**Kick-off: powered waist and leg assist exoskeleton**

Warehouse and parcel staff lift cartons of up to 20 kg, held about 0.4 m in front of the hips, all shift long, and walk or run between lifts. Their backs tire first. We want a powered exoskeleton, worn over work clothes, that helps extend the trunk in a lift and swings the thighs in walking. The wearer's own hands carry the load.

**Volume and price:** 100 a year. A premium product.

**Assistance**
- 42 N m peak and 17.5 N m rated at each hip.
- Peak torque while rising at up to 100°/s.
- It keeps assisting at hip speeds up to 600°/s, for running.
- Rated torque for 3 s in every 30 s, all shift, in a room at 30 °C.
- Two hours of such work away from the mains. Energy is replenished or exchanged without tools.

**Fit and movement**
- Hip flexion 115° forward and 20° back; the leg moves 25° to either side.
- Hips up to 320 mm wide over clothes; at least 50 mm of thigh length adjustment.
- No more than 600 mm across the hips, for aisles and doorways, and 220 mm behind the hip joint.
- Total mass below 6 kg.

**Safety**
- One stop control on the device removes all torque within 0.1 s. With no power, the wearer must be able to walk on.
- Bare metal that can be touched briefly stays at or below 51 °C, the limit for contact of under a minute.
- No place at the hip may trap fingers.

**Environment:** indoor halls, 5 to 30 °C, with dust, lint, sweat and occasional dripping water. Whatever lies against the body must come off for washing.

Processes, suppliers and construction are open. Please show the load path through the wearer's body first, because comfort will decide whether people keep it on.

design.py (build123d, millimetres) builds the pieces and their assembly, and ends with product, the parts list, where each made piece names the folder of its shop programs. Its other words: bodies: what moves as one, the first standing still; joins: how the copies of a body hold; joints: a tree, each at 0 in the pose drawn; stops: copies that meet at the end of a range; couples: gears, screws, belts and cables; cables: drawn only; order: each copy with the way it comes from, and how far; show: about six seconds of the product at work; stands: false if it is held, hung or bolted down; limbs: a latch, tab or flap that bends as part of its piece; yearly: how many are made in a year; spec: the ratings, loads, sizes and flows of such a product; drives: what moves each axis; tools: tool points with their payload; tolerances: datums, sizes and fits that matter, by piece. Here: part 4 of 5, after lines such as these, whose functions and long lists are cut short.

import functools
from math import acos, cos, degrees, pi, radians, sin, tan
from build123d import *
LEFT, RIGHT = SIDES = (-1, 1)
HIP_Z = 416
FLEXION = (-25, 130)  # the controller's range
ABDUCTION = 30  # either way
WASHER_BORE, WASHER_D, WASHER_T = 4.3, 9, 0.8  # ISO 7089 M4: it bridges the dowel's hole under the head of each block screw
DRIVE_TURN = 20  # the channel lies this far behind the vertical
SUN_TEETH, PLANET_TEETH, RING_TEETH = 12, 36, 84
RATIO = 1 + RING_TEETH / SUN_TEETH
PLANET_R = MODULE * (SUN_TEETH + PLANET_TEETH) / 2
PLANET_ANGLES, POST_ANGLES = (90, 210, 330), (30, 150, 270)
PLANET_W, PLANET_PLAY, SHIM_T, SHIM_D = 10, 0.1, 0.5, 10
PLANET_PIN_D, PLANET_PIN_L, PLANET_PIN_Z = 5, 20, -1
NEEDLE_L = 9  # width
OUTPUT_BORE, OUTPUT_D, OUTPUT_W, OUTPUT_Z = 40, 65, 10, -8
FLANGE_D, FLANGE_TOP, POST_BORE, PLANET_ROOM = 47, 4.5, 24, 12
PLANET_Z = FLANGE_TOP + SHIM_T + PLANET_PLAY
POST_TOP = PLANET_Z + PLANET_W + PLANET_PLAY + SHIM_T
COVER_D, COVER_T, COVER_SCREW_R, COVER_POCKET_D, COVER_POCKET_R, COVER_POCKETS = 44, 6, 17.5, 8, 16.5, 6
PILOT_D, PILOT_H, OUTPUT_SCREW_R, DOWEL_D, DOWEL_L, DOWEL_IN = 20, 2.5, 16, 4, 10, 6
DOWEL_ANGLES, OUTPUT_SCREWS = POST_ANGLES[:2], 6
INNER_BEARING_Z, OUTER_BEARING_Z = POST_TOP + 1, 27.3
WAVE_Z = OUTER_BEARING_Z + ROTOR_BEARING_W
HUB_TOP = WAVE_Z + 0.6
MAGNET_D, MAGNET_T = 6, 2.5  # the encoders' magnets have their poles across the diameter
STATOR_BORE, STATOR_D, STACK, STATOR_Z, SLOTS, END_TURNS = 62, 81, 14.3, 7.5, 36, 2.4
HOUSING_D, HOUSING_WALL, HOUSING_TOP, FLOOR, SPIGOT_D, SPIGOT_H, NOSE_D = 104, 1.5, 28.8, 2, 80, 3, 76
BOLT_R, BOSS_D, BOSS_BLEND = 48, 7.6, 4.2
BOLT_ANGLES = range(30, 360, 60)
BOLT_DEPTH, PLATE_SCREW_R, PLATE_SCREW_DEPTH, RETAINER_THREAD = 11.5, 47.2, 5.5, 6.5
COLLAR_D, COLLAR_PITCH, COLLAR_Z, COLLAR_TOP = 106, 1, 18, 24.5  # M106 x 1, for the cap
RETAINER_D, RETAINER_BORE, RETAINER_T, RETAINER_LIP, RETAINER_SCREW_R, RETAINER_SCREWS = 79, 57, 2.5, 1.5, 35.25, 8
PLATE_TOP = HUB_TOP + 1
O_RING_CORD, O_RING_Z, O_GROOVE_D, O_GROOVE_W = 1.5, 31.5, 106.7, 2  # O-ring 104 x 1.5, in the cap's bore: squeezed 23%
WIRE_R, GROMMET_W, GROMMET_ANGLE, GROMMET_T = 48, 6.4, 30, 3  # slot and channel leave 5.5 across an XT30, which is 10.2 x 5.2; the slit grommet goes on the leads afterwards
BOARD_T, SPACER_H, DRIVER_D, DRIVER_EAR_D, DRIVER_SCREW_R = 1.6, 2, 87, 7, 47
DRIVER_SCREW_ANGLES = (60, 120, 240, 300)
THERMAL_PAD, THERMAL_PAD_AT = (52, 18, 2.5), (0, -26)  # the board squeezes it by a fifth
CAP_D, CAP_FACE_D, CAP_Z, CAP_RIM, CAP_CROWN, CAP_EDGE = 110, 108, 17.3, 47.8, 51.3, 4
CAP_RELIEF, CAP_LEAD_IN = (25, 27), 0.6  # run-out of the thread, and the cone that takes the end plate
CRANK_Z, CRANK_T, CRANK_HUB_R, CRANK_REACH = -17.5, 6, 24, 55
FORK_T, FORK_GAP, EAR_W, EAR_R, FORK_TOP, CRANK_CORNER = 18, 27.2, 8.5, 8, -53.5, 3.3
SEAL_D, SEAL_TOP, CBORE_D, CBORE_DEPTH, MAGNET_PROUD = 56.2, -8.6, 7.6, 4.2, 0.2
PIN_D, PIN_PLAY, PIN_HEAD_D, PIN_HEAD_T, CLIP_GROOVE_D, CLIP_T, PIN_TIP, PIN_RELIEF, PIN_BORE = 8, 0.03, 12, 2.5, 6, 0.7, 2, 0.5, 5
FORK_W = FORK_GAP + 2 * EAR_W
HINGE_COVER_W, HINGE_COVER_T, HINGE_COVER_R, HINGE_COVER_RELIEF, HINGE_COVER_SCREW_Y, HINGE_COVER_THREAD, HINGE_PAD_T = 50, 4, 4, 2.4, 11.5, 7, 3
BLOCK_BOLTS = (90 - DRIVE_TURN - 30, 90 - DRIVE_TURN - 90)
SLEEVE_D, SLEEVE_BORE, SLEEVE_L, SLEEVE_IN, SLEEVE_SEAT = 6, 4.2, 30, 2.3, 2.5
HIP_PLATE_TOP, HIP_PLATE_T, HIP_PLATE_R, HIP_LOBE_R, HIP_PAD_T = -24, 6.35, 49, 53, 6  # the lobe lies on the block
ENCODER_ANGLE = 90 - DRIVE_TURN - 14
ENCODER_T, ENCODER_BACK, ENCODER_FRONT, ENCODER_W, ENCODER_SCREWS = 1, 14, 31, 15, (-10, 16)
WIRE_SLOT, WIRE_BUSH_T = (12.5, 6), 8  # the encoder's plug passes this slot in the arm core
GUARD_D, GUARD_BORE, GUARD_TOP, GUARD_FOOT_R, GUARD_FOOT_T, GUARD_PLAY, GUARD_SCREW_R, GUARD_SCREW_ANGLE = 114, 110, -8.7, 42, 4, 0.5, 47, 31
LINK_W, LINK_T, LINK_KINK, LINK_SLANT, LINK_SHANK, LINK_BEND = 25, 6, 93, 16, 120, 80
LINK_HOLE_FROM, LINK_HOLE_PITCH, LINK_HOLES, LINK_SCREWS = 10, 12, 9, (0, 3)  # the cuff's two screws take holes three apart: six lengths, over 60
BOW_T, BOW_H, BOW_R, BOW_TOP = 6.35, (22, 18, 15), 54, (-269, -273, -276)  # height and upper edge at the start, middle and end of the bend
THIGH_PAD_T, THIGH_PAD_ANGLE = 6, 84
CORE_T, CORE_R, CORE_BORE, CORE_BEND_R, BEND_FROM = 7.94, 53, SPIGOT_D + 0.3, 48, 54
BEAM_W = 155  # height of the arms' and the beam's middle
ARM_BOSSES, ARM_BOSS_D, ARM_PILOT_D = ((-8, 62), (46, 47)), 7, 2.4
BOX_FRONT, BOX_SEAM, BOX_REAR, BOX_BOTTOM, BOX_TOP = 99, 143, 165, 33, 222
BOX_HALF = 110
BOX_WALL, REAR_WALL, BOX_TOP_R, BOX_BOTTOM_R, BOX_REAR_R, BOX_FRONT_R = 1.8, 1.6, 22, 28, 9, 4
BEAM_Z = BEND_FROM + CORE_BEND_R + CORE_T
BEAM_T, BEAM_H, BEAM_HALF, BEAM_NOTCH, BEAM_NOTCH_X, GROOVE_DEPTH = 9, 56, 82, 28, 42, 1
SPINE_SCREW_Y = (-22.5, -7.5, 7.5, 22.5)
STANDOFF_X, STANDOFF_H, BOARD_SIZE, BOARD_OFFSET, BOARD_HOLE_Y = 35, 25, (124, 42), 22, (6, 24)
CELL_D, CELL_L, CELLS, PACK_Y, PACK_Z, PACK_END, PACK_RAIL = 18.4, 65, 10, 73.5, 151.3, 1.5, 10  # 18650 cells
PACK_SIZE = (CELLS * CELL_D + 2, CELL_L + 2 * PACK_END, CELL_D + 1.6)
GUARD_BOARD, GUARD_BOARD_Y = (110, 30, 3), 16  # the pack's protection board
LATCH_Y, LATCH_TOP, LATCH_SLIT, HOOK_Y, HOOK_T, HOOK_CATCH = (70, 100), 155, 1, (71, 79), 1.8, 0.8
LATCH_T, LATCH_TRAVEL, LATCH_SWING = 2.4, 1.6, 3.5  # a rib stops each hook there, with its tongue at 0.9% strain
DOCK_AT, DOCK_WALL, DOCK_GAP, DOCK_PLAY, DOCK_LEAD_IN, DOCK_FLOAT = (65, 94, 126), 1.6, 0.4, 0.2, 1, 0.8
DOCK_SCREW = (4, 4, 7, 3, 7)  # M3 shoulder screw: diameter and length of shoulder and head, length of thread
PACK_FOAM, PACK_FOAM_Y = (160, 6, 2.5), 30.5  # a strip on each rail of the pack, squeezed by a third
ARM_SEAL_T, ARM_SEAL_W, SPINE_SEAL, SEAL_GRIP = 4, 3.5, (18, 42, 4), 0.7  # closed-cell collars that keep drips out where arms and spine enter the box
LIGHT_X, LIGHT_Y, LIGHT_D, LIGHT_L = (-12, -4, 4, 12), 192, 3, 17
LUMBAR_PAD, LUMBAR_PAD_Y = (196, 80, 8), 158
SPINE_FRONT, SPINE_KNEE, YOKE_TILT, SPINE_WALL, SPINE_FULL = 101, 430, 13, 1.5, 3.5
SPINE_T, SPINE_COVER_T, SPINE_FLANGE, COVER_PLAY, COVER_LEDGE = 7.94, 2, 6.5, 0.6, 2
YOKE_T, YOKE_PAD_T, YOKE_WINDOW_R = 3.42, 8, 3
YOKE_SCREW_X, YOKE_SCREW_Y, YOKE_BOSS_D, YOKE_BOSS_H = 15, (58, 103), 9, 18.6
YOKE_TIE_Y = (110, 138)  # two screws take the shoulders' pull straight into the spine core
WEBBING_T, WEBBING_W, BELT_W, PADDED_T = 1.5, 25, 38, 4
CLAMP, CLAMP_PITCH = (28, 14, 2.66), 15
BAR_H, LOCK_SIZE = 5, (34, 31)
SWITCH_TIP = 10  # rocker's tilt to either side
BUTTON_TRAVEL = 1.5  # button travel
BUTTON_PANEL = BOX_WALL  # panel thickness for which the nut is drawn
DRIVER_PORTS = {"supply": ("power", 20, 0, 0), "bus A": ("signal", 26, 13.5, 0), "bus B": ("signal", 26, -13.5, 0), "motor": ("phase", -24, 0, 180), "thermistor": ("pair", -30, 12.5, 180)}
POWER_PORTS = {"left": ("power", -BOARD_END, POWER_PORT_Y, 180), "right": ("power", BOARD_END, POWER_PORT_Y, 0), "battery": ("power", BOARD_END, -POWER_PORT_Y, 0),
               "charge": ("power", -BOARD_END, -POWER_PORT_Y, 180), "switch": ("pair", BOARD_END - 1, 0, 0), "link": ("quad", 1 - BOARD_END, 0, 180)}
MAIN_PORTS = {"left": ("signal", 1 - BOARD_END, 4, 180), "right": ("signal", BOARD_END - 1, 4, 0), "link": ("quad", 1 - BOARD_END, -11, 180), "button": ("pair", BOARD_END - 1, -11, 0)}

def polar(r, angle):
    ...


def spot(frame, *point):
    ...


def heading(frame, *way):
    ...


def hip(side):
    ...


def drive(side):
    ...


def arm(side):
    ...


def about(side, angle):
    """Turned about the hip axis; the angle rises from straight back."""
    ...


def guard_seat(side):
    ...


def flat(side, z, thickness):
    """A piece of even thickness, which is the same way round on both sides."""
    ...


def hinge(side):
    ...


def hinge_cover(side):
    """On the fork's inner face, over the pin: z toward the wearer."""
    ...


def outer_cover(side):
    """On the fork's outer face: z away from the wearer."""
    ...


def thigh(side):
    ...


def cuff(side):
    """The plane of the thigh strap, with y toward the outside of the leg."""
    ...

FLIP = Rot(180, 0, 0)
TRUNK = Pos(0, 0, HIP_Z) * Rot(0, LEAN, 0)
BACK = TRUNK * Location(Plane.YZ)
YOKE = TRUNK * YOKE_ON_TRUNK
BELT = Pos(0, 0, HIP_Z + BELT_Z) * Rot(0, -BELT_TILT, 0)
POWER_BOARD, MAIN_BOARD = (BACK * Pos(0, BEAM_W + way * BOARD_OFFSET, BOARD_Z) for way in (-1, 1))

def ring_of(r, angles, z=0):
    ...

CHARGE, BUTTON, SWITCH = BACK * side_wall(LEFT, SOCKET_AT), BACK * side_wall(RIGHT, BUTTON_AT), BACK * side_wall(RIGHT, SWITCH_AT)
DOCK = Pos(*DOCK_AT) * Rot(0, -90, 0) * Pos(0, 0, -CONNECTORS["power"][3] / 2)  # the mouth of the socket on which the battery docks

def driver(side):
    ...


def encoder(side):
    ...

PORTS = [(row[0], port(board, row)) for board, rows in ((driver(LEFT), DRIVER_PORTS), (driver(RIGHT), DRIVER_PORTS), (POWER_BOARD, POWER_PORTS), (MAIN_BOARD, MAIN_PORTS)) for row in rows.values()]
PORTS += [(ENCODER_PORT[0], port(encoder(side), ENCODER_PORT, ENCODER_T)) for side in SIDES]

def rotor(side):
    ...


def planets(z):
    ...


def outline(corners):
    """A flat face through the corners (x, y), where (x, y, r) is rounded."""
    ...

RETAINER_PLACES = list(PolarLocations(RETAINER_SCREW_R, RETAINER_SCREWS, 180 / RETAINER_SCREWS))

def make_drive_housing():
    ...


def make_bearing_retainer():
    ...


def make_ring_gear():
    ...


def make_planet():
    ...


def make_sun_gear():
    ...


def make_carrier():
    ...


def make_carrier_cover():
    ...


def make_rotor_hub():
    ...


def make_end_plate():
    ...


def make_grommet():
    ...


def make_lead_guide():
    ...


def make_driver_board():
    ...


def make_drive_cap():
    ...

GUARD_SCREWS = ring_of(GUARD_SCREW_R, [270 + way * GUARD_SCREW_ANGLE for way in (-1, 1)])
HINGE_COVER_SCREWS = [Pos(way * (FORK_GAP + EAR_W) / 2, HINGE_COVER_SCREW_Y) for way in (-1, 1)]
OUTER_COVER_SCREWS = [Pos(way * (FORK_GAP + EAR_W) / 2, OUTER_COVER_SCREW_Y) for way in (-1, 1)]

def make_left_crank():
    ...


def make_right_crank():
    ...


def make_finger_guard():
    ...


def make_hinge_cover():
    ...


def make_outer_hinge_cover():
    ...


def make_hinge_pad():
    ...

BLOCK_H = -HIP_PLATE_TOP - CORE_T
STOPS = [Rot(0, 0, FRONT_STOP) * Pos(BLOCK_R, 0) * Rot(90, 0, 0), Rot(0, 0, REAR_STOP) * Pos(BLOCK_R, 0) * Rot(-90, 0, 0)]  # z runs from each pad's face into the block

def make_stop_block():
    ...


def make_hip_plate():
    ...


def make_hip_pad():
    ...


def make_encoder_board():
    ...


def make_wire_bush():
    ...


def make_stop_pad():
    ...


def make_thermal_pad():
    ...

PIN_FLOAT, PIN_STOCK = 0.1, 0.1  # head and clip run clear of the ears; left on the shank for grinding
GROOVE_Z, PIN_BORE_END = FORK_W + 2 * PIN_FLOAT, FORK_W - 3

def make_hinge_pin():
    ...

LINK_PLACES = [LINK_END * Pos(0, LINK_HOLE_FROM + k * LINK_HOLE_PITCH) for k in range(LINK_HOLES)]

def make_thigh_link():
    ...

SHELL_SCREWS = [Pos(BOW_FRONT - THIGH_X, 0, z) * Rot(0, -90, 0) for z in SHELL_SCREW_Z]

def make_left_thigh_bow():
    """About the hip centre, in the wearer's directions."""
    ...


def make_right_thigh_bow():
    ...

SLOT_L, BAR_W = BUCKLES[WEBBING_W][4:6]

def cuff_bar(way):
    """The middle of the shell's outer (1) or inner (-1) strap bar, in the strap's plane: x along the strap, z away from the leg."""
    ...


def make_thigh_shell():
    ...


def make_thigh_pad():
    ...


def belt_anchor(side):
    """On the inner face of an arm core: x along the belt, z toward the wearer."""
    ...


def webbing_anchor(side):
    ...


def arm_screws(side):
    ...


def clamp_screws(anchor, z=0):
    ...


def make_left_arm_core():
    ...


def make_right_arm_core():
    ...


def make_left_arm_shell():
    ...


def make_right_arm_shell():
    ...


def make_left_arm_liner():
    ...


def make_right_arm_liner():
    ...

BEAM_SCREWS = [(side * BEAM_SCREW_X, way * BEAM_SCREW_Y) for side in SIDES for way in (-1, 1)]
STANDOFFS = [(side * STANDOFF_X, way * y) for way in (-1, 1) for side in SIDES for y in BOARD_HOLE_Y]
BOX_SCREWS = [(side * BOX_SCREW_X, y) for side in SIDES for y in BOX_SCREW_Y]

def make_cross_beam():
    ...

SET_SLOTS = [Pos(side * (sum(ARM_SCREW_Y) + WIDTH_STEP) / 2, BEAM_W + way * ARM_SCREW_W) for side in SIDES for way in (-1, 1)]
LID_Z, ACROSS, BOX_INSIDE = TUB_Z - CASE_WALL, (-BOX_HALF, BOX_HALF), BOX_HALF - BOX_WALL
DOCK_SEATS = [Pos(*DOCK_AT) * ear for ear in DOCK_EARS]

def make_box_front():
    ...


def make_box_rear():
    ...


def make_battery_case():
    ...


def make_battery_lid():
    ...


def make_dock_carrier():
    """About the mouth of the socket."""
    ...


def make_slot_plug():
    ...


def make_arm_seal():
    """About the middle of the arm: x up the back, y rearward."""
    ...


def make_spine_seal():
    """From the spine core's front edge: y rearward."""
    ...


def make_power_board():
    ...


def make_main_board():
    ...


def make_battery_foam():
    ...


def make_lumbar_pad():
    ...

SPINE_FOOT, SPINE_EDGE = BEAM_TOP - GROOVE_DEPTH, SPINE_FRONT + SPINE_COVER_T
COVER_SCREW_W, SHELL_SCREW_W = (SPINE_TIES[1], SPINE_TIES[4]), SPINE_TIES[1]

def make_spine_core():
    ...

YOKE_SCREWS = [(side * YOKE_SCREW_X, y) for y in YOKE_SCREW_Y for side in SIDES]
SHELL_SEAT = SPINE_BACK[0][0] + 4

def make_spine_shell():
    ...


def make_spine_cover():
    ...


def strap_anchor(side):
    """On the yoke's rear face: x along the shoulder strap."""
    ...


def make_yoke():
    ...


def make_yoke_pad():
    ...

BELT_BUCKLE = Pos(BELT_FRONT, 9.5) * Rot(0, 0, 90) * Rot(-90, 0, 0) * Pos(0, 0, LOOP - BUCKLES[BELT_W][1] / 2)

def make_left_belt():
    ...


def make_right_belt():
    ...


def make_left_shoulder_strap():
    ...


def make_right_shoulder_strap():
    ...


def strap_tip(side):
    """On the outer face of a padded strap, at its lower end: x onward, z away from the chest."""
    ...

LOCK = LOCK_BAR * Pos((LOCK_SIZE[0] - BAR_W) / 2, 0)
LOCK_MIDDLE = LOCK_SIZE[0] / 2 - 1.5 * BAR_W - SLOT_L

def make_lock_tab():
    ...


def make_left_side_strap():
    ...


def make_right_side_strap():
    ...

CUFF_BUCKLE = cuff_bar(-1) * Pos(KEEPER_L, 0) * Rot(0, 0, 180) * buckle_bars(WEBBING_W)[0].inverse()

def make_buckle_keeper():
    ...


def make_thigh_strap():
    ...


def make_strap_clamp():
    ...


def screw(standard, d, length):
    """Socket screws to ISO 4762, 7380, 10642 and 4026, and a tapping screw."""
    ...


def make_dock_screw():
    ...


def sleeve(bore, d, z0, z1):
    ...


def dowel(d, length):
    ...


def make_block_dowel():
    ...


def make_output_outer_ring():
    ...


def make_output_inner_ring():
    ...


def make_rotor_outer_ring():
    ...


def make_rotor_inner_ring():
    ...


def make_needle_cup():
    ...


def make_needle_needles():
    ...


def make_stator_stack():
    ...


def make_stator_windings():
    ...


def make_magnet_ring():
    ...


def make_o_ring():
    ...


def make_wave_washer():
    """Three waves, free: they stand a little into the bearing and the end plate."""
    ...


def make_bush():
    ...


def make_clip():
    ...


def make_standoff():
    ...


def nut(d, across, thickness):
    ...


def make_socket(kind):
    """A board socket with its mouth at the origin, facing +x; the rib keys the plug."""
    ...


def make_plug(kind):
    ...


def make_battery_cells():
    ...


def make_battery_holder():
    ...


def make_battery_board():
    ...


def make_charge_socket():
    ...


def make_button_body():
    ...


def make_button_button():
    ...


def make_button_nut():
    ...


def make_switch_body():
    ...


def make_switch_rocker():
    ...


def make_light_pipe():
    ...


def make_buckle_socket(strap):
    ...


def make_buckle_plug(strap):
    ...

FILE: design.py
def make_ladder_lock():
    length, width = LOCK_SIZE
    with BuildPart() as lock:
        with BuildSketch():
            RectangleRounded(length, width, 3)
            with Locations((LOCK_MIDDLE + (BAR_W + SLOT_L) / 2, 0)):
                Rectangle(SLOT_L, WEBBING_W + 1, mode=Mode.SUBTRACT)
            add(outline([(x, way * (WEBBING_W + 1) / 2) for x, way in ((BAR_W - length / 2, -1), (LOCK_MIDDLE - BAR_W / 2, -1), (LOCK_MIDDLE - BAR_W / 2, 1), (BAR_W - length / 2, 1))]), mode=Mode.SUBTRACT)
        extrude(amount=BAR_H / 2, both=True)
    return lock.part


if __name__ == "__main__":
    def copies(piece, places):
        return [piece.moved(place) for place in places]

    def both(frame, *places):
        return [frame(side) * place for side in SIDES for place in places or [Location()]]

    def at(z):
        return Pos(0, 0, z)

    def sockets(kind):
        return [place for what, place in PORTS if what == kind]

    on_pin = [Pos(way * FORK_GAP / 2, 0) * Rot(0, -way * 90, 0) for way in (-1, 1)]
    pin_seat = Pos(-FORK_W / 2 - PIN_FLOAT, 0) * Rot(0, 90, 0)
    block_bolt = lambda side, a: (90 - DRIVE_TURN - side * a - BLOCK_BOLTS[0]) % 360 in (0, 300)
    rotor_bearings = at(INNER_BEARING_Z), at(OUTER_BEARING_Z)
    anchors = [belt_anchor(s) * at(WEBBING_T) for s in SIDES] + [webbing_anchor(s) * at(WEBBING_T) for s in SIDES]
    yoke_anchors = [YOKE * strap_anchor(s) * at(PADDED_T) for s in SIDES]
    on_link = [hinge(s) * LINK_PLACES[k] * Rot(90 + s * 90, 0, 0) * at(LINK_T / 2) for s in SIDES for k in LINK_SCREWS]
    on_hip_plate = [about(s, a) * Pos(BOLT_R, 0, HIP_PLATE_TOP - HIP_PLATE_T) * FLIP for s in SIDES for a in BLOCK_BOLTS]
    on_beam = BACK * Pos(0, BEAM_W, BEAM_Z)
    pack = BACK * Pos(0, PACK_Y, PACK_Z)

    assembly = Compound(children=[
        on_beam * make_cross_beam(),  # Cross beam-1
        TRUNK * Rot(90, 0, 0) * make_spine_core(),  # Spine core-1
        *copies(screw(7380, 4, 16), [on_beam * Pos(0, y) * FLIP for y in SPINE_SCREW_Y]),  # Spine screw
        BACK * make_box_front(),  # Box front-1
        BACK * make_box_rear(),  # Box rear-1
        *copies(screw(10642, 4, 20), [BACK * Pos(x, BEAM_W + y, BOX_FRONT) * FLIP for x, y in BEAM_SCREWS]),  # Beam screw
        *copies(sleeve(3, 4, -6, 0), [BACK * Pos(*p, BOX_SEAM) for p in BOX_SCREWS]),  # Box insert
        *copies(screw(7380, 3, 8), [BACK * Pos(*p, BOX_SEAM + 3) for p in BOX_SCREWS]),  # Box screw
        *copies(make_standoff(), [on_beam * Pos(*p, BEAM_T) for p in STANDOFFS]),  # Standoff
        POWER_BOARD * make_power_board(),  # Power board-1
        MAIN_BOARD * make_main_board(),  # Main board-1
        *copies(screw(7380, 3, 8), [on_beam * Pos(*p, BEAM_T + STANDOFF_H + BOARD_T) for p in STANDOFFS]),  # Board screw
        *copies(make_slot_plug(), [BACK * place * at(BOX_FRONT) for place in SET_SLOTS]),  # Slot plug
        *copies(make_arm_seal(), [BACK * Location(Plane((s * (BOX_INSIDE - ARM_SEAL_T), BEAM_W, 0), x_dir=(0, s, 0), z_dir=(s, 0, 0))) for s in SIDES]),  # Arm seal
        BACK * Pos(0, BOX_TOP + SPINE_SEAL[2], SPINE_EDGE + COVER_PLAY) * Rot(90, 0, 0) * make_spine_seal(),  # Spine seal-1
        *copies(sleeve(3, 4, -6, 0), [BACK * seat for seat in DOCK_SEATS]),  # Dock insert
        BACK * Pos(*DOCK_AT) * make_dock_carrier(),  # Dock carrier-1
        BACK * DOCK * make_socket("power"),  # Dock socket-1
        *copies(make_dock_screw(), [BACK * seat for seat in DOCK_SEATS]),  # Dock screw
        BACK * make_battery_case(),  # Battery case-1
        BACK * make_battery_lid(),  # Battery lid-1
        pack * make_battery_cells(),  # Battery cells-1
        pack * make_battery_holder(),  # Battery holder-1
        pack * Pos(0, GUARD_BOARD_Y, -PACK_SIZE[2] / 2) * make_battery_board(),  # Battery protection board-1
        *copies(make_battery_foam(), [BACK * Pos(0, PACK_Y + way * PACK_FOAM_Y, BOX_REAR - BOX_WALL - PACK_FOAM[2]) for way in (-1, 1)]),  # Battery foam
        CHARGE * make_charge_socket(),  # Charge socket-1
        CHARGE * at(-BOX_WALL - 2) * nut(8, 10, 2),  # Charge socket nut-1
        BUTTON * make_button_body(),  # Mode button body-1
        BUTTON * make_button_button(),  # Mode button cap-1
        BUTTON * make_button_nut(),  # Mode button nut-1
        SWITCH * make_switch_body(),  # Power switch body-1
        SWITCH * make_switch_rocker(),  # Power switch rocker-1
        *copies(make_light_pipe(), [BACK * Pos(x, LIGHT_Y, BOX_REAR) for x in LIGHT_X]),  # Light pipe
        BACK * Pos(0, LUMBAR_PAD_Y, BOX_FRONT - LUMBAR_PAD[2]) * make_lumbar_pad(),  # Lumbar pad-1
        TRUNK * make_spine_shell(),  # Spine shell-1
        BACK * at(SPINE_FRONT) * make_spine_cover(),  # Spine cover-1
        *copies(screw(7380, 3, 8), [BACK * Pos(0, w, SPINE_FRONT) * FLIP for w in COVER_SCREW_W]),  # Spine cover screw
        BACK * Pos(0, SHELL_SCREW_W, SHELL_SEAT) * screw(7380, 3, 10),  # Spine shell screw-1
        YOKE * make_yoke(),  # Yoke-1
        *copies(screw(4762, 4, 22), [YOKE * Pos(*p, YOKE_BOSS_H) for p in YOKE_SCREWS]),  # Yoke screw
        *copies(screw(10642, 4, 10), [YOKE * Pos(0, y, -YOKE_T) * FLIP for y in YOKE_TIE_Y]),  # Yoke core screw
        YOKE * at(-YOKE_T - YOKE_PAD_T) * make_yoke_pad(),  # Yoke pad-1
        arm(LEFT) * make_left_arm_core(),  # Left arm core-1
        arm(RIGHT) * make_right_arm_core(),  # Right arm core-1
        *copies(screw(10642, 5, 16), arm_screws(LEFT) + arm_screws(RIGHT)),  # Arm screw
        arm(LEFT) * make_left_arm_shell(),  # Left arm shell-1
        arm(RIGHT) * make_right_arm_shell(),  # Right arm shell-1
        *copies(screw("tapping", 2.9, 16), [arm(s) * Pos(-s * a, w, -CORE_T) * FLIP for s in SIDES for a, w in ARM_BOSSES]),  # Arm shell screw
        arm(LEFT) * make_left_arm_liner(),  # Left arm liner-1
        arm(RIGHT) * make_right_arm_liner(),  # Right arm liner-1
        *copies(make_drive_housing(), both(drive)),  # Drive housing
        *copies(make_ring_gear(), both(drive)),  # Ring gear
        *copies(make_output_outer_ring(), both(drive, at(OUTPUT_Z))),  # Output bearing outer ring
        *copies(make_output_inner_ring(), both(drive, at(OUTPUT_Z))),  # Output bearing inner ring
        *copies(make_bearing_retainer(), both(drive, at(OUTPUT_Z))),  # Bearing retainer
        *copies(screw(10642, 2.5, 8), both(drive, *[p * at(OUTPUT_Z - RETAINER_T) * FLIP for p in RETAINER_PLACES])),  # Retainer screw
        *copies(make_stator_stack(), both(drive, at(STATOR_Z))),  # Stator stack
        *copies(make_stator_windings(), both(drive, at(STATOR_Z))),  # Stator windings
        *copies(make_lead_guide(), both(drive, Rot(0, 0, 180))),  # Lead guide
        *copies(make_carrier(), both(hip)),  # Carrier
        *copies(dowel(PLANET_PIN_D, PLANET_PIN_L), planets(PLANET_PIN_Z)),  # Planet pin
        *copies(sleeve(PLANET_PIN_D + 0.1, SHIM_D, 0, SHIM_T), planets(FLANGE_TOP) + planets(POST_TOP - SHIM_T)),  # Planet shim
        *copies(make_planet(), planets(PLANET_Z)),  # Planet
        *copies(make_needle_cup(), planets(PLANET_Z + (PLANET_W - NEEDLE_L) / 2)),  # Needle cup
        *copies(make_needle_needles(), planets(PLANET_Z + (PLANET_W - NEEDLE_L) / 2)),  # Needles
        *copies(make_carrier_cover(), both(hip, at(POST_TOP))),  # Carrier cover
        *copies(screw(10642, 3, 12), both(hip, *ring_of(COVER_SCREW_R, POST_ANGLES, POST_TOP + COVER_T))),  # Carrier screw
        *copies(dowel(DOWEL_D, DOWEL_L), both(hip, *[p * FLIP for p in ring_of(OUTPUT_SCREW_R, DOWEL_ANGLES, OUTPUT_Z + DOWEL_IN)])),  # Crank dowel
        *copies(make_rotor_outer_ring(), both(hip, *rotor_bearings)),  # Rotor bearing outer ring
        *copies(make_rotor_inner_ring(), both(hip, *rotor_bearings)),  # Rotor bearing inner ring
        *copies(make_rotor_hub(), both(rotor)),  # Rotor hub
        *copies(make_sun_gear(), both(rotor)),  # Sun gear
        *copies(make_magnet_ring(), both(rotor)),  # Rotor magnet ring
        *copies(sleeve(0, MAGNET_D, 0, MAGNET_T), both(hip, at(HUB_TOP - MAGNET_T), at(CRANK_Z - MAGNET_PROUD))),  # Encoder magnet
        *copies(make_wave_washer(), both(drive, at(WAVE_Z))),  # Wave washer
        *copies(make_end_plate(), both(drive)),  # End plate
        *copies(screw(4762, 3, 10), both(drive, *ring_of(PLATE_SCREW_R, BOLT_ANGLES, PLATE_TOP))),  # End plate screw
        *copies(make_o_ring(), both(drive, at(O_RING_Z))),  # O-ring
        *copies(make_grommet(), both(drive, at(HOUSING_TOP), at(HOUSING_TOP) * Rot(0, 0, 180))),  # Grommet
        *copies(make_thermal_pad(), both(drive, Pos(*THERMAL_PAD_AT, PLATE_TOP))),  # Thermal pad
        *copies(sleeve(2.7, 5, 0, SPACER_H), both(drive, *ring_of(DRIVER_SCREW_R, DRIVER_SCREW_ANGLES, PLATE_TOP))),  # Driver spacer
        *copies(make_driver_board(), both(driver)),  # Driver board
        *copies(screw(7380, 2.5, 8), both(driver, *ring_of(DRIVER_SCREW_R, DRIVER_SCREW_ANGLES, BOARD_T))),  # Driver screw
        *copies(make_drive_cap(), both(drive)),  # Drive cap
        *copies(screw(7380, 4, 18), [drive(s) * Pos(*polar(BOLT_R, a), -CORE_T) * FLIP for s in SIDES for a in BOLT_ANGLES if not block_bolt(s, a)]),  # Drive screw
        *copies(sleeve(WASHER_BORE, WASHER_D, 0, WASHER_T), on_hip_plate),  # Block washer
        *copies(screw(7380, 4, 40), [place * at(WASHER_T) for place in on_hip_plate]),  # Block screw
        hip(LEFT) * make_left_crank(),  # Left crank-1
        hip(RIGHT) * make_right_crank(),  # Right crank-1
        *copies(screw(4762, 4, 12), both(hip, *[p * at(CRANK_Z + CBORE_DEPTH) * FLIP for p in PolarLocations(OUTPUT_SCREW_R, OUTPUT_SCREWS)])),  # Crank screw
        *copies(make_finger_guard(), both(guard_seat)),  # Finger guard
        *copies(screw(10642, 3, 10), both(guard_seat, *[p * at(CRANK_Z - GUARD_FOOT_T) * FLIP for p in GUARD_SCREWS])),  # Guard screw
        *copies(make_wire_bush(), [about(s, ENCODER_ANGLE) * Pos(WIRE_R, 0, -WIRE_BUSH_T) for s in SIDES]),  # Wire bush
        *copies(make_stop_block(), [flat(s, HIP_PLATE_TOP, BLOCK_H) for s in SIDES]),  # Stop block
        *copies(make_block_dowel(), [about(s, a) * Pos(BOLT_R, 0, SLEEVE_IN - SLEEVE_L) for s in SIDES for a in BLOCK_BOLTS]),  # Block dowel
        *copies(make_stop_pad(), [flat(s, HIP_PLATE_TOP, BLOCK_H) * at(BLOCK_H / 2) * p for s in SIDES for p in STOPS]),  # Stop pad
        *copies(make_hip_plate(), [flat(s, HIP_PLATE_TOP - HIP_PLATE_T, HIP_PLATE_T) for s in SIDES]),  # Hip plate
        *copies(make_hip_pad(), [flat(s, HIP_PLATE_TOP - HIP_PLATE_T - HIP_PAD_T, HIP_PAD_T) for s in SIDES]),  # Hip pad
        *copies(make_encoder_board(), both(encoder)),  # Encoder board
        *copies(sleeve(2.7, 5, 0, SPACER_H), both(encoder, *[Pos(x, 0, -SPACER_H) for x in ENCODER_SCREWS])),  # Encoder spacer
        *copies(screw(7380, 2.5, 8), both(encoder, *[Pos(x, 0, ENCODER_T) for x in ENCODER_SCREWS])),  # Encoder screw
        *copies(make_socket("power"), sockets("power")),  # Power socket
        *copies(make_plug("power"), sockets("power") + [BACK * DOCK * Pos(DOCK_GAP, 0)]),  # Power plug
        *copies(make_socket("phase"), sockets("phase")),  # Phase socket
        *copies(make_plug("phase"), sockets("phase")),  # Phase plug
        *copies(make_socket("signal"), sockets("signal")),  # Signal socket
        *copies(make_plug("signal"), sockets("signal")),  # Signal plug
        *copies(make_socket("quad"), sockets("quad")),  # Quad socket
        *copies(make_plug("quad"), sockets("quad")),  # Quad plug
        *copies(make_socket("pair"), sockets("pair")),  # Pair socket
        *copies(make_plug("pair"), sockets("pair")),  # Pair plug
        *copies(make_bush(), both(hinge, *on_pin)),  # Hinge bush
        *copies(make_hinge_pin(), both(hinge, pin_seat)),  # Hinge pin
        *copies(make_clip(), both(hinge, pin_seat * at(GROOVE_Z + 0.05))),  # Hinge clip
        *copies(make_thigh_link(), both(hinge)),  # Thigh link
        *copies(screw(4026, 4, 5), [hinge(s) * Rot(90 + s * 90, 0, 0) * at((PIN_D - PIN_PLAY) / 2 + 5) for s in SIDES]),  # Pin set screw
        *copies(make_hinge_cover(), both(hinge_cover)),  # Hinge cover
        *copies(screw(10642, 3, 10), both(hinge_cover, *[p * at(HINGE_COVER_T) for p in HINGE_COVER_SCREWS])),  # Hinge cover screw
        *copies(make_hinge_pad(), both(hinge_cover, at(HINGE_COVER_T))),  # Hinge pad
        *copies(make_outer_hinge_cover(), both(outer_cover)),  # Outer hinge cover
        *copies(screw(10642, 3, 8), both(outer_cover, *[p * at(HINGE_COVER_T) for p in OUTER_COVER_SCREWS])),  # Outer cover screw
        at(HIP_Z) * make_left_thigh_bow(),  # Left thigh bow-1
        at(HIP_Z) * make_right_thigh_bow(),  # Right thigh bow-1
        *copies(screw(7380, 5, 12), on_link),  # Bow screw
        *copies(make_thigh_shell(), both(thigh)),  # Thigh shell
        *copies(sleeve(4, 5, -6, 0), both(thigh, *SHELL_SCREWS)),  # Thigh insert
        *copies(screw(7380, 4, 12), both(thigh, *[p * at(BOW_T) for p in SHELL_SCREWS])),  # Thigh shell screw
        *copies(make_thigh_pad(), both(thigh, Rot(0, 0, 180 - THIGH_PAD_ANGLE / 2))),  # Thigh pad
        *copies(make_thigh_strap(), both(cuff)),  # Thigh strap
        *copies(make_buckle_keeper(), both(cuff, cuff_bar(-1))),  # Buckle keeper
        *copies(make_buckle_socket(WEBBING_W), both(cuff, CUFF_BUCKLE)),  # Thigh buckle socket
        *copies(make_buckle_plug(WEBBING_W), both(cuff, CUFF_BUCKLE)),  # Thigh buckle plug
        BELT * make_left_belt(),  # Left belt-1
        BELT * make_right_belt(),  # Right belt-1
        BELT * BELT_BUCKLE * make_buckle_socket(BELT_W),  # Belt buckle socket-1
        BELT * BELT_BUCKLE * make_buckle_plug(BELT_W),  # Belt buckle plug-1
        YOKE * make_left_shoulder_strap(),  # Left shoulder strap-1
        YOKE * make_right_shoulder_strap(),  # Right shoulder strap-1
        *copies(make_lock_tab(), both(strap_tip)),  # Lock tab
        *copies(make_ladder_lock(), both(strap_tip, LOCK)),  # Ladder lock
        BACK * make_left_side_strap(),  # Left side strap-1
        BACK * make_right_side_strap(),  # Right side strap-1
        *copies(make_strap_clamp(), anchors + yoke_anchors),  # Strap clamp
        *copies(screw(7380, 4, 10), [p for anchor in anchors for p in clamp_screws(anchor, CLAMP[2])]),  # Webbing screw
        *copies(screw(7380, 4, 10), [p for anchor in yoke_anchors for p in clamp_screws(anchor, CLAMP[2])]),  # Shoulder screw
    ])


# ================================================================ product
NAME = {LEFT: "left", RIGHT: "right"}
AL_6061, AL_7075, GEAR_STEEL = "aluminium 6061-T6", "aluminium 7075-T6", "case-hardening steel 16MnCr5"
BLACK, ANODISED, CLOTH = "#1c1c1f plastic", "#232326 anodised", "black fabric"
MADE = {
    (AL_6061, ANODISED): ["Drive housing", "Drive cap", "End plate", "Bearing retainer", "Stop block", "Hip plate", "Strap clamp"],
    (AL_7075, ANODISED): ["Left crank", "Right crank", "Thigh link", "Left thigh bow", "Right thigh bow", "Left arm core", "Right arm core", "Spine core", "Cross beam", "Yoke"],
    (AL_7075, "aluminium"): ["Carrier", "Carrier cover", "Rotor hub"],
    (GEAR_STEEL, "steel"): ["Sun gear", "Planet"],
    ("alloy steel 42CrMo4", "steel"): ["Ring gear"],
    ("stainless steel 420", "stainless steel"): ["Hinge pin"],
    ("PA12", BLACK): ["Thigh shell", "Finger guard", "Lead guide", "Hinge cover", "Outer hinge cover", "Dock carrier"],
    ("ASA", "#1c1c1f paint"): ["Box front", "Box rear"],
    ("ABS V0", "#1c1c1f paint"): ["Battery case"],
    ("ABS V0", BLACK): ["Battery lid"],
    ("ASA", "#2e2e32 paint"): ["Spine shell", "Left arm shell", "Right arm shell"],
    ("ABS", BLACK): ["Spine cover"],
    ("fabric", CLOTH): ["Left belt", "Right belt", "Left shoulder strap", "Right shoulder strap", "Left side strap", "Right side strap", "Lock tab", "Thigh strap", "Buckle keeper"],
    ("foam", CLOTH): ["Lumbar pad", "Yoke pad", "Hip pad", "Hinge pad", "Thigh pad", "Left arm liner", "Right arm liner", "Battery foam", "Arm seal", "Spine seal"],
    ("rubber NBR", "black rubber"): ["Grommet", "Wire bush", "Stop pad", "Slot plug"],
    ("silicone", "#8fa6b8 plastic"): ["Thermal pad"],
    ("FR4", "green plastic"): ["Driver board", "Encoder board", "Power board", "Main board"]}
STANDARD = {
    "ISO7380 M4x16": ["Spine screw"], "ISO7380 M4x18": ["Drive screw"], "ISO10642 M4x20": ["Beam screw"], "INSERT M3x6": ["Box insert", "Dock insert"], "INSERT M4x6": ["Thigh insert"],
    "ISO7380 M3x8": ["Box screw", "Board screw", "Spine cover screw"], "ISO7380 M3x10": ["Spine shell screw"], "ISO4762 M4x22": ["Yoke screw"], "ISO10642 M5x16": ["Arm screw"],
    "TAPPING 2.9x16": ["Arm shell screw"], "ISO10642 M2.5x8": ["Retainer screw"], "ISO10642 M3x12": ["Carrier screw"], "ISO10642 M3x10": ["Guard screw", "Hinge cover screw"], "ISO10642 M3x8": ["Outer cover screw"], "ISO7380 M5x12": ["Bow screw"],
    "ISO7380 M2.5x8": ["Driver screw", "Encoder screw"], "ISO7380 M4x40": ["Block screw"], "ISO4762 M4x12": ["Crank screw"], "ISO4762 M3x10": ["End plate screw"], "ISO4026 M4x5": ["Pin set screw"],
    "ISO7380 M4x12": ["Thigh shell screw"], "ISO7380 M4x10": ["Shoulder screw", "Webbing screw"], "ISO10642 M4x10": ["Yoke core screw"], "ISO7089 M4": ["Block washer"], "DIN6799 6": ["Hinge clip"],
    "ORING 104x1.5": ["O-ring"], "MAGNET 6x2.5": ["Encoder magnet"], "JACK 5.5x2.1": ["Charge socket"], "BEARING 6801": ["Rotor bearing outer ring", "Rotor bearing inner ring"]}
MOTOR = "frameless brushless motor 87 x 21.3, outer rotor, stack 14.3 to order, 36 slots, 42 magnets, 36 V, 2.42 N m at 7.5 A, 18 A peak, with thermistor"
BATTERY = "lithium-ion battery pack 10S1P 18650, 36 V 2 Ah 72 Wh, 30 A, with protection board and thermistor"
SOLD = {  # name as sold: piece, material, finish, grams
    MOTOR: [("Stator stack", "electrical steel M270-35A", "steel", 144), ("Stator windings", "copper", "copper", 71), ("Rotor magnet ring", "steel", "steel", 86)],
    BATTERY: [("Battery cells", "steel", "#2f8f5b plastic", 420), ("Battery holder", "PC V0", BLACK, 24), ("Battery protection board", "FR4", "green plastic", 14)],
    "crossed roller bearing RB 4010 UU, 40 x 65 x 10, split outer ring, greased, lip seals on both sides, 10.6 kN": [("Output bearing outer ring", "bearing steel", "steel", 92.7), ("Output bearing inner ring", "bearing steel", "steel", 67.3)],
    "drawn cup needle bearing HK0509, 5 x 9 x 9": [("Needle cup", "bearing steel", "steel", 1.1), ("Needles", "bearing steel", "steel", 0.9)],
    "hardened dowel pin 5 m6 x 20, steel, ISO 8734": [("Planet pin", "hardened steel", "steel", 3.1)],
    "hardened dowel pin 4 m6 x 10, steel, ISO 8734": [("Crank dowel", "hardened steel", "steel", 1)],
    "dowel sleeve 6 m6 x 30, bore 4.2, steel, ground": [("Block dowel", "steel", "steel", 3.4)],
    "shim ring 5 x 10 x 0.5, steel, DIN 988": [("Planet shim", "steel", "steel", 0.2)],
    "wave washer for a 21 mm bearing, 18.2 x 20.7 x 0.3, three waves, 1.3 high, 18 N at 0.8, spring steel": [("Wave washer", "spring steel", "steel", 0.2)],
    "flanged composite bush 8 x 10 x 9.5, flange 15": [("Hinge bush", "steel", "steel", 2.8)],
    "spacer sleeve 2.7 x 5 x 2, aluminium": [("Driver spacer", "aluminium", "aluminium", 0.1)],
    "spacer sleeve 2.7 x 5 x 2, nylon": [("Encoder spacer", "PA6", "white plastic", 0.03)],
    "aluminium spacer stud M3, 25 long, hexagon 5.5": [("Standoff", "aluminium", "aluminium", 1.8)],
    "socket shoulder screw M3, shoulder 4 x 4, steel": [("Dock screw", "steel", "blackened steel", 1.6)],
    "panel nut M8 x 1, brass": [("Charge socket nut", "brass", "nickel", 0.6)],
    "panel push button 12 mm, momentary, flush, 2 A": [("Mode button body", "stainless steel 304", "stainless steel", 5), ("Mode button cap", "stainless steel 304", "stainless steel", 0.8), ("Mode button nut", "brass", "nickel", 1.1)],
    "round rocker switch, hole 15, on-off, 3 A 250 V": [("Power switch body", "PA6", BLACK, 2.5), ("Power switch rocker", "PA6", BLACK, 0.6)],
    "light pipe 3 x 17, clear polycarbonate": [("Light pipe", "PC", "clear", 0.2)],
    "XT30PW-M board socket, keyed, 15 A, 30 A peak": [("Power socket", "PA6", "#e0b020 plastic", 1)],
    "XT30U-M cable socket, keyed, 15 A, 30 A peak": [("Dock socket", "PA6", "#e0b020 plastic", 1)],
    "XT30U-F cable plug, keyed, 15 A, 30 A peak": [("Power plug", "PA6", "#e0b020 plastic", 0.9)],
    "MR30PW-M board socket, 3 poles, keyed, 15 A, 30 A peak": [("Phase socket", "PA6", "#e0b020 plastic", 1.3)],
    "MR30-FB cable plug, 3 poles, keyed, 15 A, 30 A peak": [("Phase plug", "PA6", "#e0b020 plastic", 1.2)],
    "JST GH board socket SM06B-GHS, 6 poles, keyed, 1 A": [("Signal socket", "PA6", "#e8e2d0 plastic", 0.2)],
    "JST GH cable plug GHR-06V, 6 poles, keyed, 1 A": [("Signal plug", "PA6", "white plastic", 0.1)],
    "JST GH board socket SM04B-GHS, 4 poles, keyed, 1 A": [("Quad socket", "PA6", "#e8e2d0 plastic", 0.15)],
    "JST GH cable plug GHR-04V, 4 poles, keyed, 1 A": [("Quad plug", "PA6", "white plastic", 0.1)],
    "JST GH board socket SM02B-GHS, 2 poles, keyed, 1 A": [("Pair socket", "PA6", "#e8e2d0 plastic", 0.1)],
    "JST GH cable plug GHR-02V, 2 poles, keyed, 1 A": [("Pair plug", "PA6", "white plastic", 0.1)],
    "flat snap buckle for 38 mm webbing, acetal": [("Belt buckle socket", "acetal (POM)", BLACK, 6.4), ("Belt buckle plug", "acetal (POM)", BLACK, 5.6)],
    "flat snap buckle for 25 mm webbing, acetal": [("Thigh buckle socket", "acetal (POM)", BLACK, 3.2), ("Thigh buckle plug", "acetal (POM)", BLACK, 2.8)],
    "ladder lock buckle 25 mm, acetal, black": [("Ladder lock", "acetal (POM)", BLACK, 3.5)]}


def thread(male, d, pitch, z0, z1):
    return {"male": male, "d": d, "pitch": pitch, "from": [0, 0, z0], "to": [0, 0, z1]}


PIECES = {name: {"folder": name.lower().replace(" ", "_"), "material": material, "finish": finish} for (material, finish), names in MADE.items() for name in names}
PIECES |= {name: {"bought": sold} for sold, names in STANDARD.items() for name in names}
PIECES |= {name: {"bought": sold, "material": material, "finish": finish, "grams": grams} for sold, parts in SOLD.items() for name, material, finish, grams in parts}
for name in ("Bow screw", "Thigh shell screw", "Yoke screw", "Shoulder screw", "Webbing screw", "Box screw", "Spine shell screw", "Spine cover screw", "Drive screw", "Arm shell screw", "Block screw"):
    PIECES[name]["finish"] = "blackened steel"
PIECES["Wave washer"]["flexible"] = True
PIECES["Drive housing"]["threads"] = [thread(True, COLLAR_D, COLLAR_PITCH, COLLAR_TOP, COLLAR_Z)]
PIECES["Drive cap"]["threads"] = [thread(False, COLLAR_D, COLLAR_PITCH, CAP_Z, CAP_RELIEF[0])]
PIECES["Standoff"]["threads"] = [thread(True, 3, 0.5, 0, -6), thread(False, 3, 0.5, STANDOFF_H, STANDOFF_H - 8)]
PIECES["Dock screw"]["threads"] = [thread(True, 3, 0.5, 0, -DOCK_SCREW[4])]
PIECES["Charge socket nut"]["threads"] = [thread(False, 8, 1, 0, 2)]
PIECES["Mode button body"]["threads"] = [thread(True, 12, 0.75, 0, -12)]
PIECES["Mode button nut"]["threads"] = [thread(False, 12, 0.75, -BUTTON_PANEL, -BUTTON_PANEL - 3)]


def every(name, count, first=1):
    return [f"{name}-{k}" for k in range(first, first + count)]


def own(side, name, count=1):
    """That side's copies of a piece; the left ones are numbered first."""
    return every(name, count, 1 + count * (side > 0))


def one(side, name, count=1, k=0):
    return own(side, name, count)[k]


def handed(side, name):
    return f"{NAME[side].title()} {name}-1"


def xyz(v):
    return [round(c, 4) for c in v]


def shims(side, upper):
    return every("Planet shim", 3, 1 + 3 * (side > 0) + 6 * upper)


def rotor_bearing(side, k):
    return [one(side, f"Rotor bearing {ring} ring", 2, k) for ring in ("outer", "inner")]


PORT_BOARDS = [one(side, "Driver board") for side in SIDES for _ in DRIVER_PORTS] + ["Power board-1"] * len(POWER_PORTS) + ["Main board-1"] * len(MAIN_PORTS) + every("Encoder board", 2)
CONNECTIONS = [(board, *(f"{kind.title()} {part}-{sum(what == kind for what, _ in PORTS[:k + 1])}" for part in ("socket", "plug")), place) for k, ((kind, place), board) in enumerate(zip(PORTS, PORT_BOARDS))]

PACK, BATTERY_PLUG = ["Battery cells-1", "Battery holder-1", "Battery protection board-1"], "Power plug-7"
BODIES = {"frame": ["Cross beam-1"], "button": ["Mode button cap-1"], "rocker": ["Power switch rocker-1"], "battery": ["Battery case-1", "Battery lid-1", *PACK, *every("Battery foam", 2), BATTERY_PLUG]}
LATCHES = [{"name": f"{NAME[side]} latch", "of": "Battery case-1", "at": xyz(spot(BACK, side * (BOX_HALF - BOX_WALL / 2), LATCH_Y[1], (BOX_SEAM + LATCH_TOP) / 2)), "axis": xyz(heading(BACK, 0, 0, -side)),
            "range": [0, LATCH_SWING], "box": [[side * (BOX_INSIDE - 1) - 4, LATCH_Y[0] - LATCH_SLIT / 2, BOX_SEAM - 15], [side * (BOX_INSIDE - 1) + 4, LATCH_Y[1], LATCH_TOP + LATCH_SLIT / 2]]} for side in SIDES]

JOINTS = [{"name": "mode button", "type": "slide", "on": "frame", "moves": "button", "at": xyz(BUTTON.position), "axis": xyz(heading(BUTTON, 0, 0, -1)), "range": [0, BUTTON_TRAVEL]},
          {"name": "power switch", "type": "hinge", "on": "frame", "moves": "rocker", "at": xyz(SWITCH.position), "axis": xyz(heading(SWITCH, -1, 0, 0)), "range": [0, 2 * SWITCH_TIP],
           "holds_by": ["Power switch rocker-1", "Power switch body-1"]},
          {"name": "battery", "type": "slide", "on": "frame", "moves": "battery", "at": xyz(spot(BACK, 0, PACK_Y, BOX_SEAM)), "axis": xyz(heading(BACK, 0, 0, 1)), "range": [0, 30], "comes_out": True,
           "after": {latch["name"]: LATCH_SWING for latch in LATCHES}, "holds_by": ["Battery case-1", "Box front-1"]}]
COUPLES, DRIVES, STOPS_AT = [], [], []
# Every screw in a drive, a crank, a hinge, a cuff or the frame gets medium thread locker; the caps' threads and the housings' faces on the arm cores get heat paste
# The gears get their grease as the carrier goes in. A drive's four screws are tightened once the stop block's dowels are in
# "press" on an insert: it is melted into its hole; on a plug: it is pushed home, and the small ones latch
# "press" on a bought bearing or bush: drawn at its nominal size, its maker's tolerance gives the interference
# "glue" on the lumbar, yoke, hip, hinge and thigh pads and on the arm liners: they sit on self-adhesive hook-and-loop tape and peel off for washing and for the screws behind them; the thermal pad clings by itself
# "tie": the webbing is threaded round a buckle's middle bar, holds by friction under pull, and can be let out
# "sew" to a buckle, a ladder lock or a thigh shell: the webbing goes round its bar and is sewn to itself
# "press" on a grommet, a wire bush or a slot plug: the rubber is squeezed into its slot and can be drawn out again
JOINS = [[name, "Box front-1", "press"] for name in every("Box insert", len(BOX_SCREWS)) + every("Dock insert", 2) + every("Slot plug", 4)]
JOINS += [[name, "Box front-1", "glue"] for name in every("Arm seal", 2) + ["Spine seal-1"]] + [["Dock socket-1", "Dock carrier-1", "glue"]] + [[name, "Box rear-1", "glue"] for name in every("Light pipe", 4)]
JOINS += [[name, "Battery case-1", "glue"] for name in every("Battery foam", 2) + ["Battery lid-1"]] + [[BATTERY_PLUG, "Battery lid-1", "glue"]]
JOINS += [["Battery protection board-1", "Battery holder-1", "glue"], ["Power switch body-1", "Box front-1", "snap"], ["Lumbar pad-1", "Box front-1", "glue"], ["Yoke pad-1", "Yoke-1", "glue"],
          ["Left belt-1", "Belt buckle socket-1", "sew"], ["Right belt-1", "Belt buckle plug-1", "tie"]]
JOINS += [join for board, socket, plug, _ in CONNECTIONS for join in ([socket, board, "solder"], [plug, socket, "press"])]

for side in SIDES:
    n, centre, its = NAME[side], xyz(hip(side).position), functools.partial(one, side)
    BODIES[f"{n} crank"] = [handed(side, "crank"), its("Carrier"), its("Carrier cover"), its("Output bearing inner ring"), its("Encoder magnet", 2, 1), rotor_bearing(side, 0)[0], *shims(side, 0), *shims(side, 1),
                            *own(side, "Planet pin", 3), *own(side, "Carrier screw", 3), *own(side, "Crank dowel", 2), *own(side, "Crank screw", 6), *own(side, "Hinge bush", 2), its("Finger guard"), *own(side, "Guard screw", 2),
                            its("Hinge cover"), its("Hinge pad"), *own(side, "Hinge cover screw", 2), its("Outer hinge cover"), *own(side, "Outer cover screw", 2)]
    BODIES[f"{n} rotor"] = [its("Rotor hub"), its("Sun gear"), its("Rotor magnet ring"), its("Encoder magnet", 2), *own(side, "Rotor bearing inner ring", 2)]
    BODIES[f"{n} thigh"] = [*map(its, ("Thigh link", "Hinge pin", "Hinge clip", "Pin set screw", "Thigh shell", "Thigh pad", "Thigh strap", "Buckle keeper", "Thigh buckle socket", "Thigh buckle plug")),
                            handed(side, "thigh bow"), *own(side, "Bow screw", 2), *own(side, "Thigh insert", 2), *own(side, "Thigh shell screw", 2)]
    JOINTS += [{"name": f"{n} hip", "type": "hinge", "on": "frame", "moves": f"{n} crank", "at": centre, "axis": [0, 1, 0], "range": list(FLEXION)},
               {"name": f"{n} abduction", "type": "hinge", "on": f"{n} crank", "moves": f"{n} thigh", "at": xyz(hinge(side).position), "axis": [side, 0, 0], "range": [-ABDUCTION, ABDUCTION],
                "holds_by": "load", "after": {f"{n} hip": 45}},
               {"name": f"{n} rotor", "type": "hinge", "on": "frame", "moves": f"{n} rotor", "at": centre, "axis": [0, 1, 0]}]
    STOPS_AT += [{"joint": f"{n} abduction", "at": angle, "between": [its("Thigh link"), handed(side, "crank")]} for angle in (-ABDUCTION, ABDUCTION)]
    COUPLES.append({"follows": f"{n} rotor", "drive": f"{n} hip", "ratio": RATIO, "between": [its("Sun gear"), its("Planet", 3)], "planet": True})
    # Torques: after the gears, which lose about 3%; they take 7 A and 16.9 A. At the rated torque the motor loses 47 W, driver and gears 1 W each; at its limit of 51 C the case sheds 11 W in a room of 23 C, and 8 W at 30 C.
    # So the rated torque is for lifting: a fifth of the time (a seventh at 30 C), or 3 minutes from cold. Held without a break, a drive gives 7.5 N m (6.5 at 30 C).
    # Speed: without load on a charged pack; 800 at 36 V
    DRIVES.append({"joint": f"{n} hip", "by": [its("Stator stack"), its("Rotor magnet ring")], "rated": 17.5, "peak": 42, "speed": 870, "brake": False})
    for k, angle in enumerate(PLANET_ANGLES):
        planet = f"{n} planet {k + 1}"
        BODIES[planet] = [its(name, 3, k) for name in ("Planet", "Needle cup", "Needles")]
        JOINTS.append({"name": planet, "type": "hinge", "on": f"{n} crank", "moves": planet, "at": xyz(spot(hip(side), *polar(PLANET_R, angle), PLANET_Z)), "axis": [0, 1, 0]})
        COUPLES.append({"follows": planet, "drive": f"{n} hip", "ratio": -RING_TEETH / PLANET_TEETH, "between": [its("Planet", 3, k), its("Ring gear")], "planet": True})
        JOINS += [[its("Needle cup", 3, k), its("Planet", 3, k), "press"], [its("Planet pin", 3, k), its("Carrier"), "press"]]
    JOINS += [[its(a), its(b), how] for a, b, how in (
        ("Ring gear", "Drive housing", "glue"), ("Output bearing outer ring", "Drive housing", "press"), ("Output bearing inner ring", "Carrier", "press"), ("Stator stack", "Drive housing", "glue"),
        ("Sun gear", "Rotor hub", "press"), ("Rotor magnet ring", "Rotor hub", "glue"), ("Lead guide", "Drive housing", "glue"), ("Hip pad", "Hip plate", "glue"), ("Thermal pad", "End plate", "glue"),
        ("Hinge clip", "Hinge pin", "snap"), ("Hinge pad", "Hinge cover", "glue"), ("Thigh pad", "Thigh shell", "glue"), ("Thigh strap", "Thigh shell", "sew"), ("Buckle keeper", "Thigh shell", "sew"),
        ("Buckle keeper", "Thigh buckle socket", "sew"), ("Thigh strap", "Thigh buckle plug", "tie"), ("Lock tab", "Ladder lock", "sew"))]
    JOINS += [[its(name, 2, k), seat, how] for k in (0, 1) for name, seat, how in (
        ("Rotor bearing inner ring", its("Rotor hub"), "press"), ("Crank dowel", its("Carrier"), "press"),
        ("Encoder magnet", (its("Rotor hub"), handed(side, "crank"))[k], "glue"), ("Grommet", its("End plate"), "press"), ("Stop pad", its("Stop block"), "glue"), ("Block dowel", its("Stop block"), "press"),
        ("Hinge bush", handed(side, "crank"), "press"), ("Thigh insert", its("Thigh shell"), "press"))]
    JOINS += [[its("Wire bush"), handed(side, "arm core"), "press"], [handed(side, "arm liner"), handed(side, "arm core"), "glue"], [its("Lock tab"), handed(side, "shoulder strap"), "sew"], [handed(side, "side strap"), its("Ladder lock"), "tie"]]


# ---------------------------------------------------------------- order of assembly
def put(names, frame=None, way=(0, 0, 1), travel=40):
    step = {"put": [names] if isinstance(names, str) else list(names)}
    return step if frame is None else step | {"from": xyz(heading(frame, *way)), "travel": travel}


def threaded(name):
    return {"put": [name], "in_place": "threaded"}


def group(name, *steps):
    return {"group": name, "steps": list(steps)}


DOWN = (0, 0, -1)


def board_group(board, frame):
    rows = [row for row in CONNECTIONS if row[0] == board]
    return group(board, put(board), put([row[1] for row in rows], frame, travel=15))


def plugs_of(board):
    return [put(plug, place, (1, 0, 0), 8) for name, _, plug, place in CONNECTIONS if name == board]


def drive_steps(side):
    n, its, f = NAME[side], functools.partial(one, side), hip(side)
    gears = [f"{n} planet {k + 1}" for k in range(3)]
    return [
        *[group(gears[k], put(its("Planet", 3, k)), put([its("Needle cup", 3, k), its("Needles", 3, k)], f, travel=15)) for k in range(3)],
        group(f"{n} carrier", put(its("Carrier")), put(own(side, "Crank dowel", 2), f, DOWN, 15), put(own(side, "Planet pin", 3), f, travel=25), put(shims(side, 0), f, travel=20),
              *[put(f"@{gear}", f, travel=20) for gear in gears], put(shims(side, 1), f, travel=10), put(its("Carrier cover"), f, travel=15), put(own(side, "Carrier screw", 3), f, travel=20)),
        group(f"{n} rotor", put(its("Rotor hub")), put(its("Sun gear"), f, DOWN, 20), put(its("Rotor magnet ring"), f, DOWN, 15), put(its("Encoder magnet", 2), f, travel=10),
              put(rotor_bearing(side, 0), f, DOWN, 40), put(rotor_bearing(side, 1), f, travel=15)),
        board_group(its("Driver board"), f),
        group(f"{n} drive", put(its("Drive housing")), put(its("Ring gear"), f, DOWN, 30), put([its("Output bearing outer ring"), its("Output bearing inner ring")], f, DOWN, 20),
              put(its("Bearing retainer"), f, DOWN, 10), put(own(side, "Retainer screw", RETAINER_SCREWS), f, DOWN, 15), put([its("Stator stack"), its("Stator windings")], f, travel=30),
              put(its("Lead guide"), f, travel=30), put(f"@{n} carrier", f, travel=45), put(f"@{n} rotor", f, travel=45), put(its("Wave washer"), f, travel=10), put(its("End plate"), f, travel=15), put(own(side, "End plate screw", 6), f, travel=20),
              put([its("Thermal pad"), *own(side, "Driver spacer", 4)], f, travel=10), put("@" + its("Driver board"), f, travel=15), put(own(side, "Driver screw", 4), f, travel=15), *plugs_of(its("Driver board")),
              put(own(side, "Grommet", 2), f, travel=20))]


def hip_steps(side):
    n, its, f, pin = NAME[side], functools.partial(one, side), hip(side), hinge(side)
    return [
        group(f"{n} crank", put(handed(side, "crank")), put(its("Encoder magnet", 2, 1), f, DOWN, 10), *[put(its("Hinge bush", 2, k), pin, (1 - 2 * k, 0, 0), 11) for k in (0, 1)],
              put(its("Finger guard"), f, DOWN, 25), put(own(side, "Guard screw", 2), f, DOWN, 15)),
        group(f"{n} stop block", put(its("Stop block")), put(own(side, "Block dowel", 2), f, DOWN, 30), *[put(its("Stop pad", 2, k), flat(side, 0, 0) * STOPS[k], DOWN, 10) for k in (0, 1)]),
        put(handed(side, "arm core"), f, travel=80), put(own(side, "Arm screw", 4), BACK, DOWN, 25),
        put(f"@{n} drive", f, travel=20), put(own(side, "Drive screw", 4), f, DOWN, 20), put(its("Wire bush"), f, DOWN, 15), put(f"@{n} crank", f, DOWN, 15), put(own(side, "Crank screw", 6), f, DOWN, 45),
        board_group(its("Encoder board"), f),
        group(f"{n} hip plate", put(its("Hip plate")), put(own(side, "Encoder spacer", 2), f, travel=10), put("@" + its("Encoder board"), f, travel=10),
              put(own(side, "Encoder screw", 2), f, travel=10), *plugs_of(its("Encoder board"))),
        put(f"@{n} stop block", f, DOWN, 35), put(f"@{n} hip plate", f, DOWN, 15), put(own(side, "Block washer", 2), f, DOWN, 10), put(own(side, "Block screw", 2), f, DOWN, 45), put(its("Hip pad"), f, DOWN, 10),
        group(f"{n} cap", put(its("Drive cap")), put(its("O-ring"), f, DOWN, 20)),
        put(handed(side, "arm shell"), f, travel=120), put(own(side, "Arm shell screw", 2), f, DOWN, 20), put(f"@{n} cap", f, travel=30), put(handed(side, "arm liner"), arm(side), (side, 0, -1), 15)]


def thigh_steps(side):
    n, its, f, pin, world = NAME[side], functools.partial(one, side), hip(side), hinge(side), Location()
    return [
        group(f"{n} thigh", put(its("Thigh shell")), put(own(side, "Thigh insert", 2), world, (-1, 0, 0), 10), put(its("Thigh pad"), world, (1, 0, 0), 30),
              put(handed(side, "thigh bow"), world, (-1, 0, 0), 140), put(own(side, "Thigh shell screw", 2), world, (-1, 0, 0), 15),
              put(its("Thigh link"), f, travel=15), put(own(side, "Bow screw", 2), f, travel=20),
              put([its("Thigh buckle socket"), its("Thigh buckle plug")], cuff(side) * CUFF_BUCKLE, travel=15), threaded(its("Buckle keeper")), threaded(its("Thigh strap"))),
        put(f"@{n} thigh", world, DOWN, 25), put(its("Hinge pin"), pin, (-1, 0, 0), 50), put(its("Hinge clip"), pin, (0, -1, 0), 15), put(its("Pin set screw"), f, travel=10),
        put(its("Outer hinge cover"), f, travel=15), put(own(side, "Outer cover screw", 2), f, travel=15),
        put(its("Hinge cover"), f, DOWN, 15), put(own(side, "Hinge cover screw", 2), f, DOWN, 15), put(its("Hinge pad"), f, DOWN, 10)]


def harness_steps(side):
    its, second = functools.partial(one, side), side > 0
    anchors = (belt_anchor(side), webbing_anchor(side), YOKE * strap_anchor(side))
    screws = (own(side, "Webbing screw", 2), every("Webbing screw", 2, 5 + 2 * second), own(side, "Shoulder screw", 2))
    clamped = lambda k: [put(f"Strap clamp-{2 * k + 1 + second}", anchors[k], travel=10), put(screws[k], anchors[k], travel=15)]
    return [threaded(handed(side, "belt")), *clamped(0), threaded(handed(side, "shoulder strap")), *clamped(2),
            put(its("Ladder lock"), strap_tip(side), travel=15), threaded(its("Lock tab")), threaded(handed(side, "side strap")), *clamped(1)]


ORDER = [
    *drive_steps(LEFT), *drive_steps(RIGHT), board_group("Power board-1", BACK), board_group("Main board-1", BACK),
    group("backbone", put("Cross beam-1"), put("Spine core-1", BACK, travel=20), put(every("Spine screw", 4), BACK, DOWN, 20), put(every("Standoff", 8), BACK, travel=15)),
    group("box rear", put("Box rear-1"), put(every("Light pipe", 4), BACK, travel=25)),
    group("battery lid", put("Battery lid-1"), put(BATTERY_PLUG, BACK, DOWN, 20)),
    group("battery", put("Battery case-1"), put(every("Battery foam", 2), BACK, DOWN, 35), put(PACK, BACK, DOWN, 35), put("@battery lid", BACK, DOWN, 15)),
    group("dock", put("Dock carrier-1"), put("Dock socket-1", BACK, travel=25)),
    put("Box front-1"), put(every("Box insert", len(BOX_SCREWS)) + every("Dock insert", 2), BACK, travel=10), put("@dock", BACK, travel=35), put(every("Dock screw", 2), BACK, travel=25),
    *[put(one(side, "Arm seal"), BACK, (-side, 0, 0), 10) for side in SIDES],
    put("Charge socket-1", BACK, (-1, 0, 0), 20), put("Charge socket nut-1", BACK, (1, 0, 0), 15),
    put(["Mode button body-1", "Mode button cap-1"], BACK, (1, 0, 0), 30), put("Mode button nut-1", BACK, (-1, 0, 0), 25), put(["Power switch body-1", "Power switch rocker-1"], BACK, (1, 0, 0), 25),
    put("@backbone", BACK, travel=60), put(every("Beam screw", 4), BACK, DOWN, 20),
    *hip_steps(LEFT), *hip_steps(RIGHT), put(every("Slot plug", 4), BACK, DOWN, 10),
    put("@Power board-1", BACK, travel=20), put("@Main board-1", BACK, travel=20), put(every("Board screw", 8), BACK, travel=15), *plugs_of("Power board-1"), *plugs_of("Main board-1"),
    put("@box rear", BACK, travel=25), put(every("Box screw", len(BOX_SCREWS)), BACK, travel=30), put("Spine seal-1", BACK, travel=50),
    put("Spine shell-1", BACK, travel=70), put("Spine shell screw-1", BACK, travel=25), put("Spine cover-1", BACK, DOWN, 10), put(every("Spine cover screw", 2), BACK, DOWN, 15),
    put("Yoke-1", YOKE, DOWN, 15), put(every("Yoke core screw", 2), YOKE, DOWN, 15), put(every("Yoke screw", 4), YOKE, travel=30), put("Yoke pad-1", YOKE, DOWN, 10), put("Lumbar pad-1", BACK, DOWN, 15),
    *thigh_steps(LEFT), *thigh_steps(RIGHT), put(["Belt buckle socket-1", "Belt buckle plug-1"], BELT, (-1, 0, 0), 15), *harness_steps(LEFT), *harness_steps(RIGHT),
    put("@battery", BACK, travel=30)]
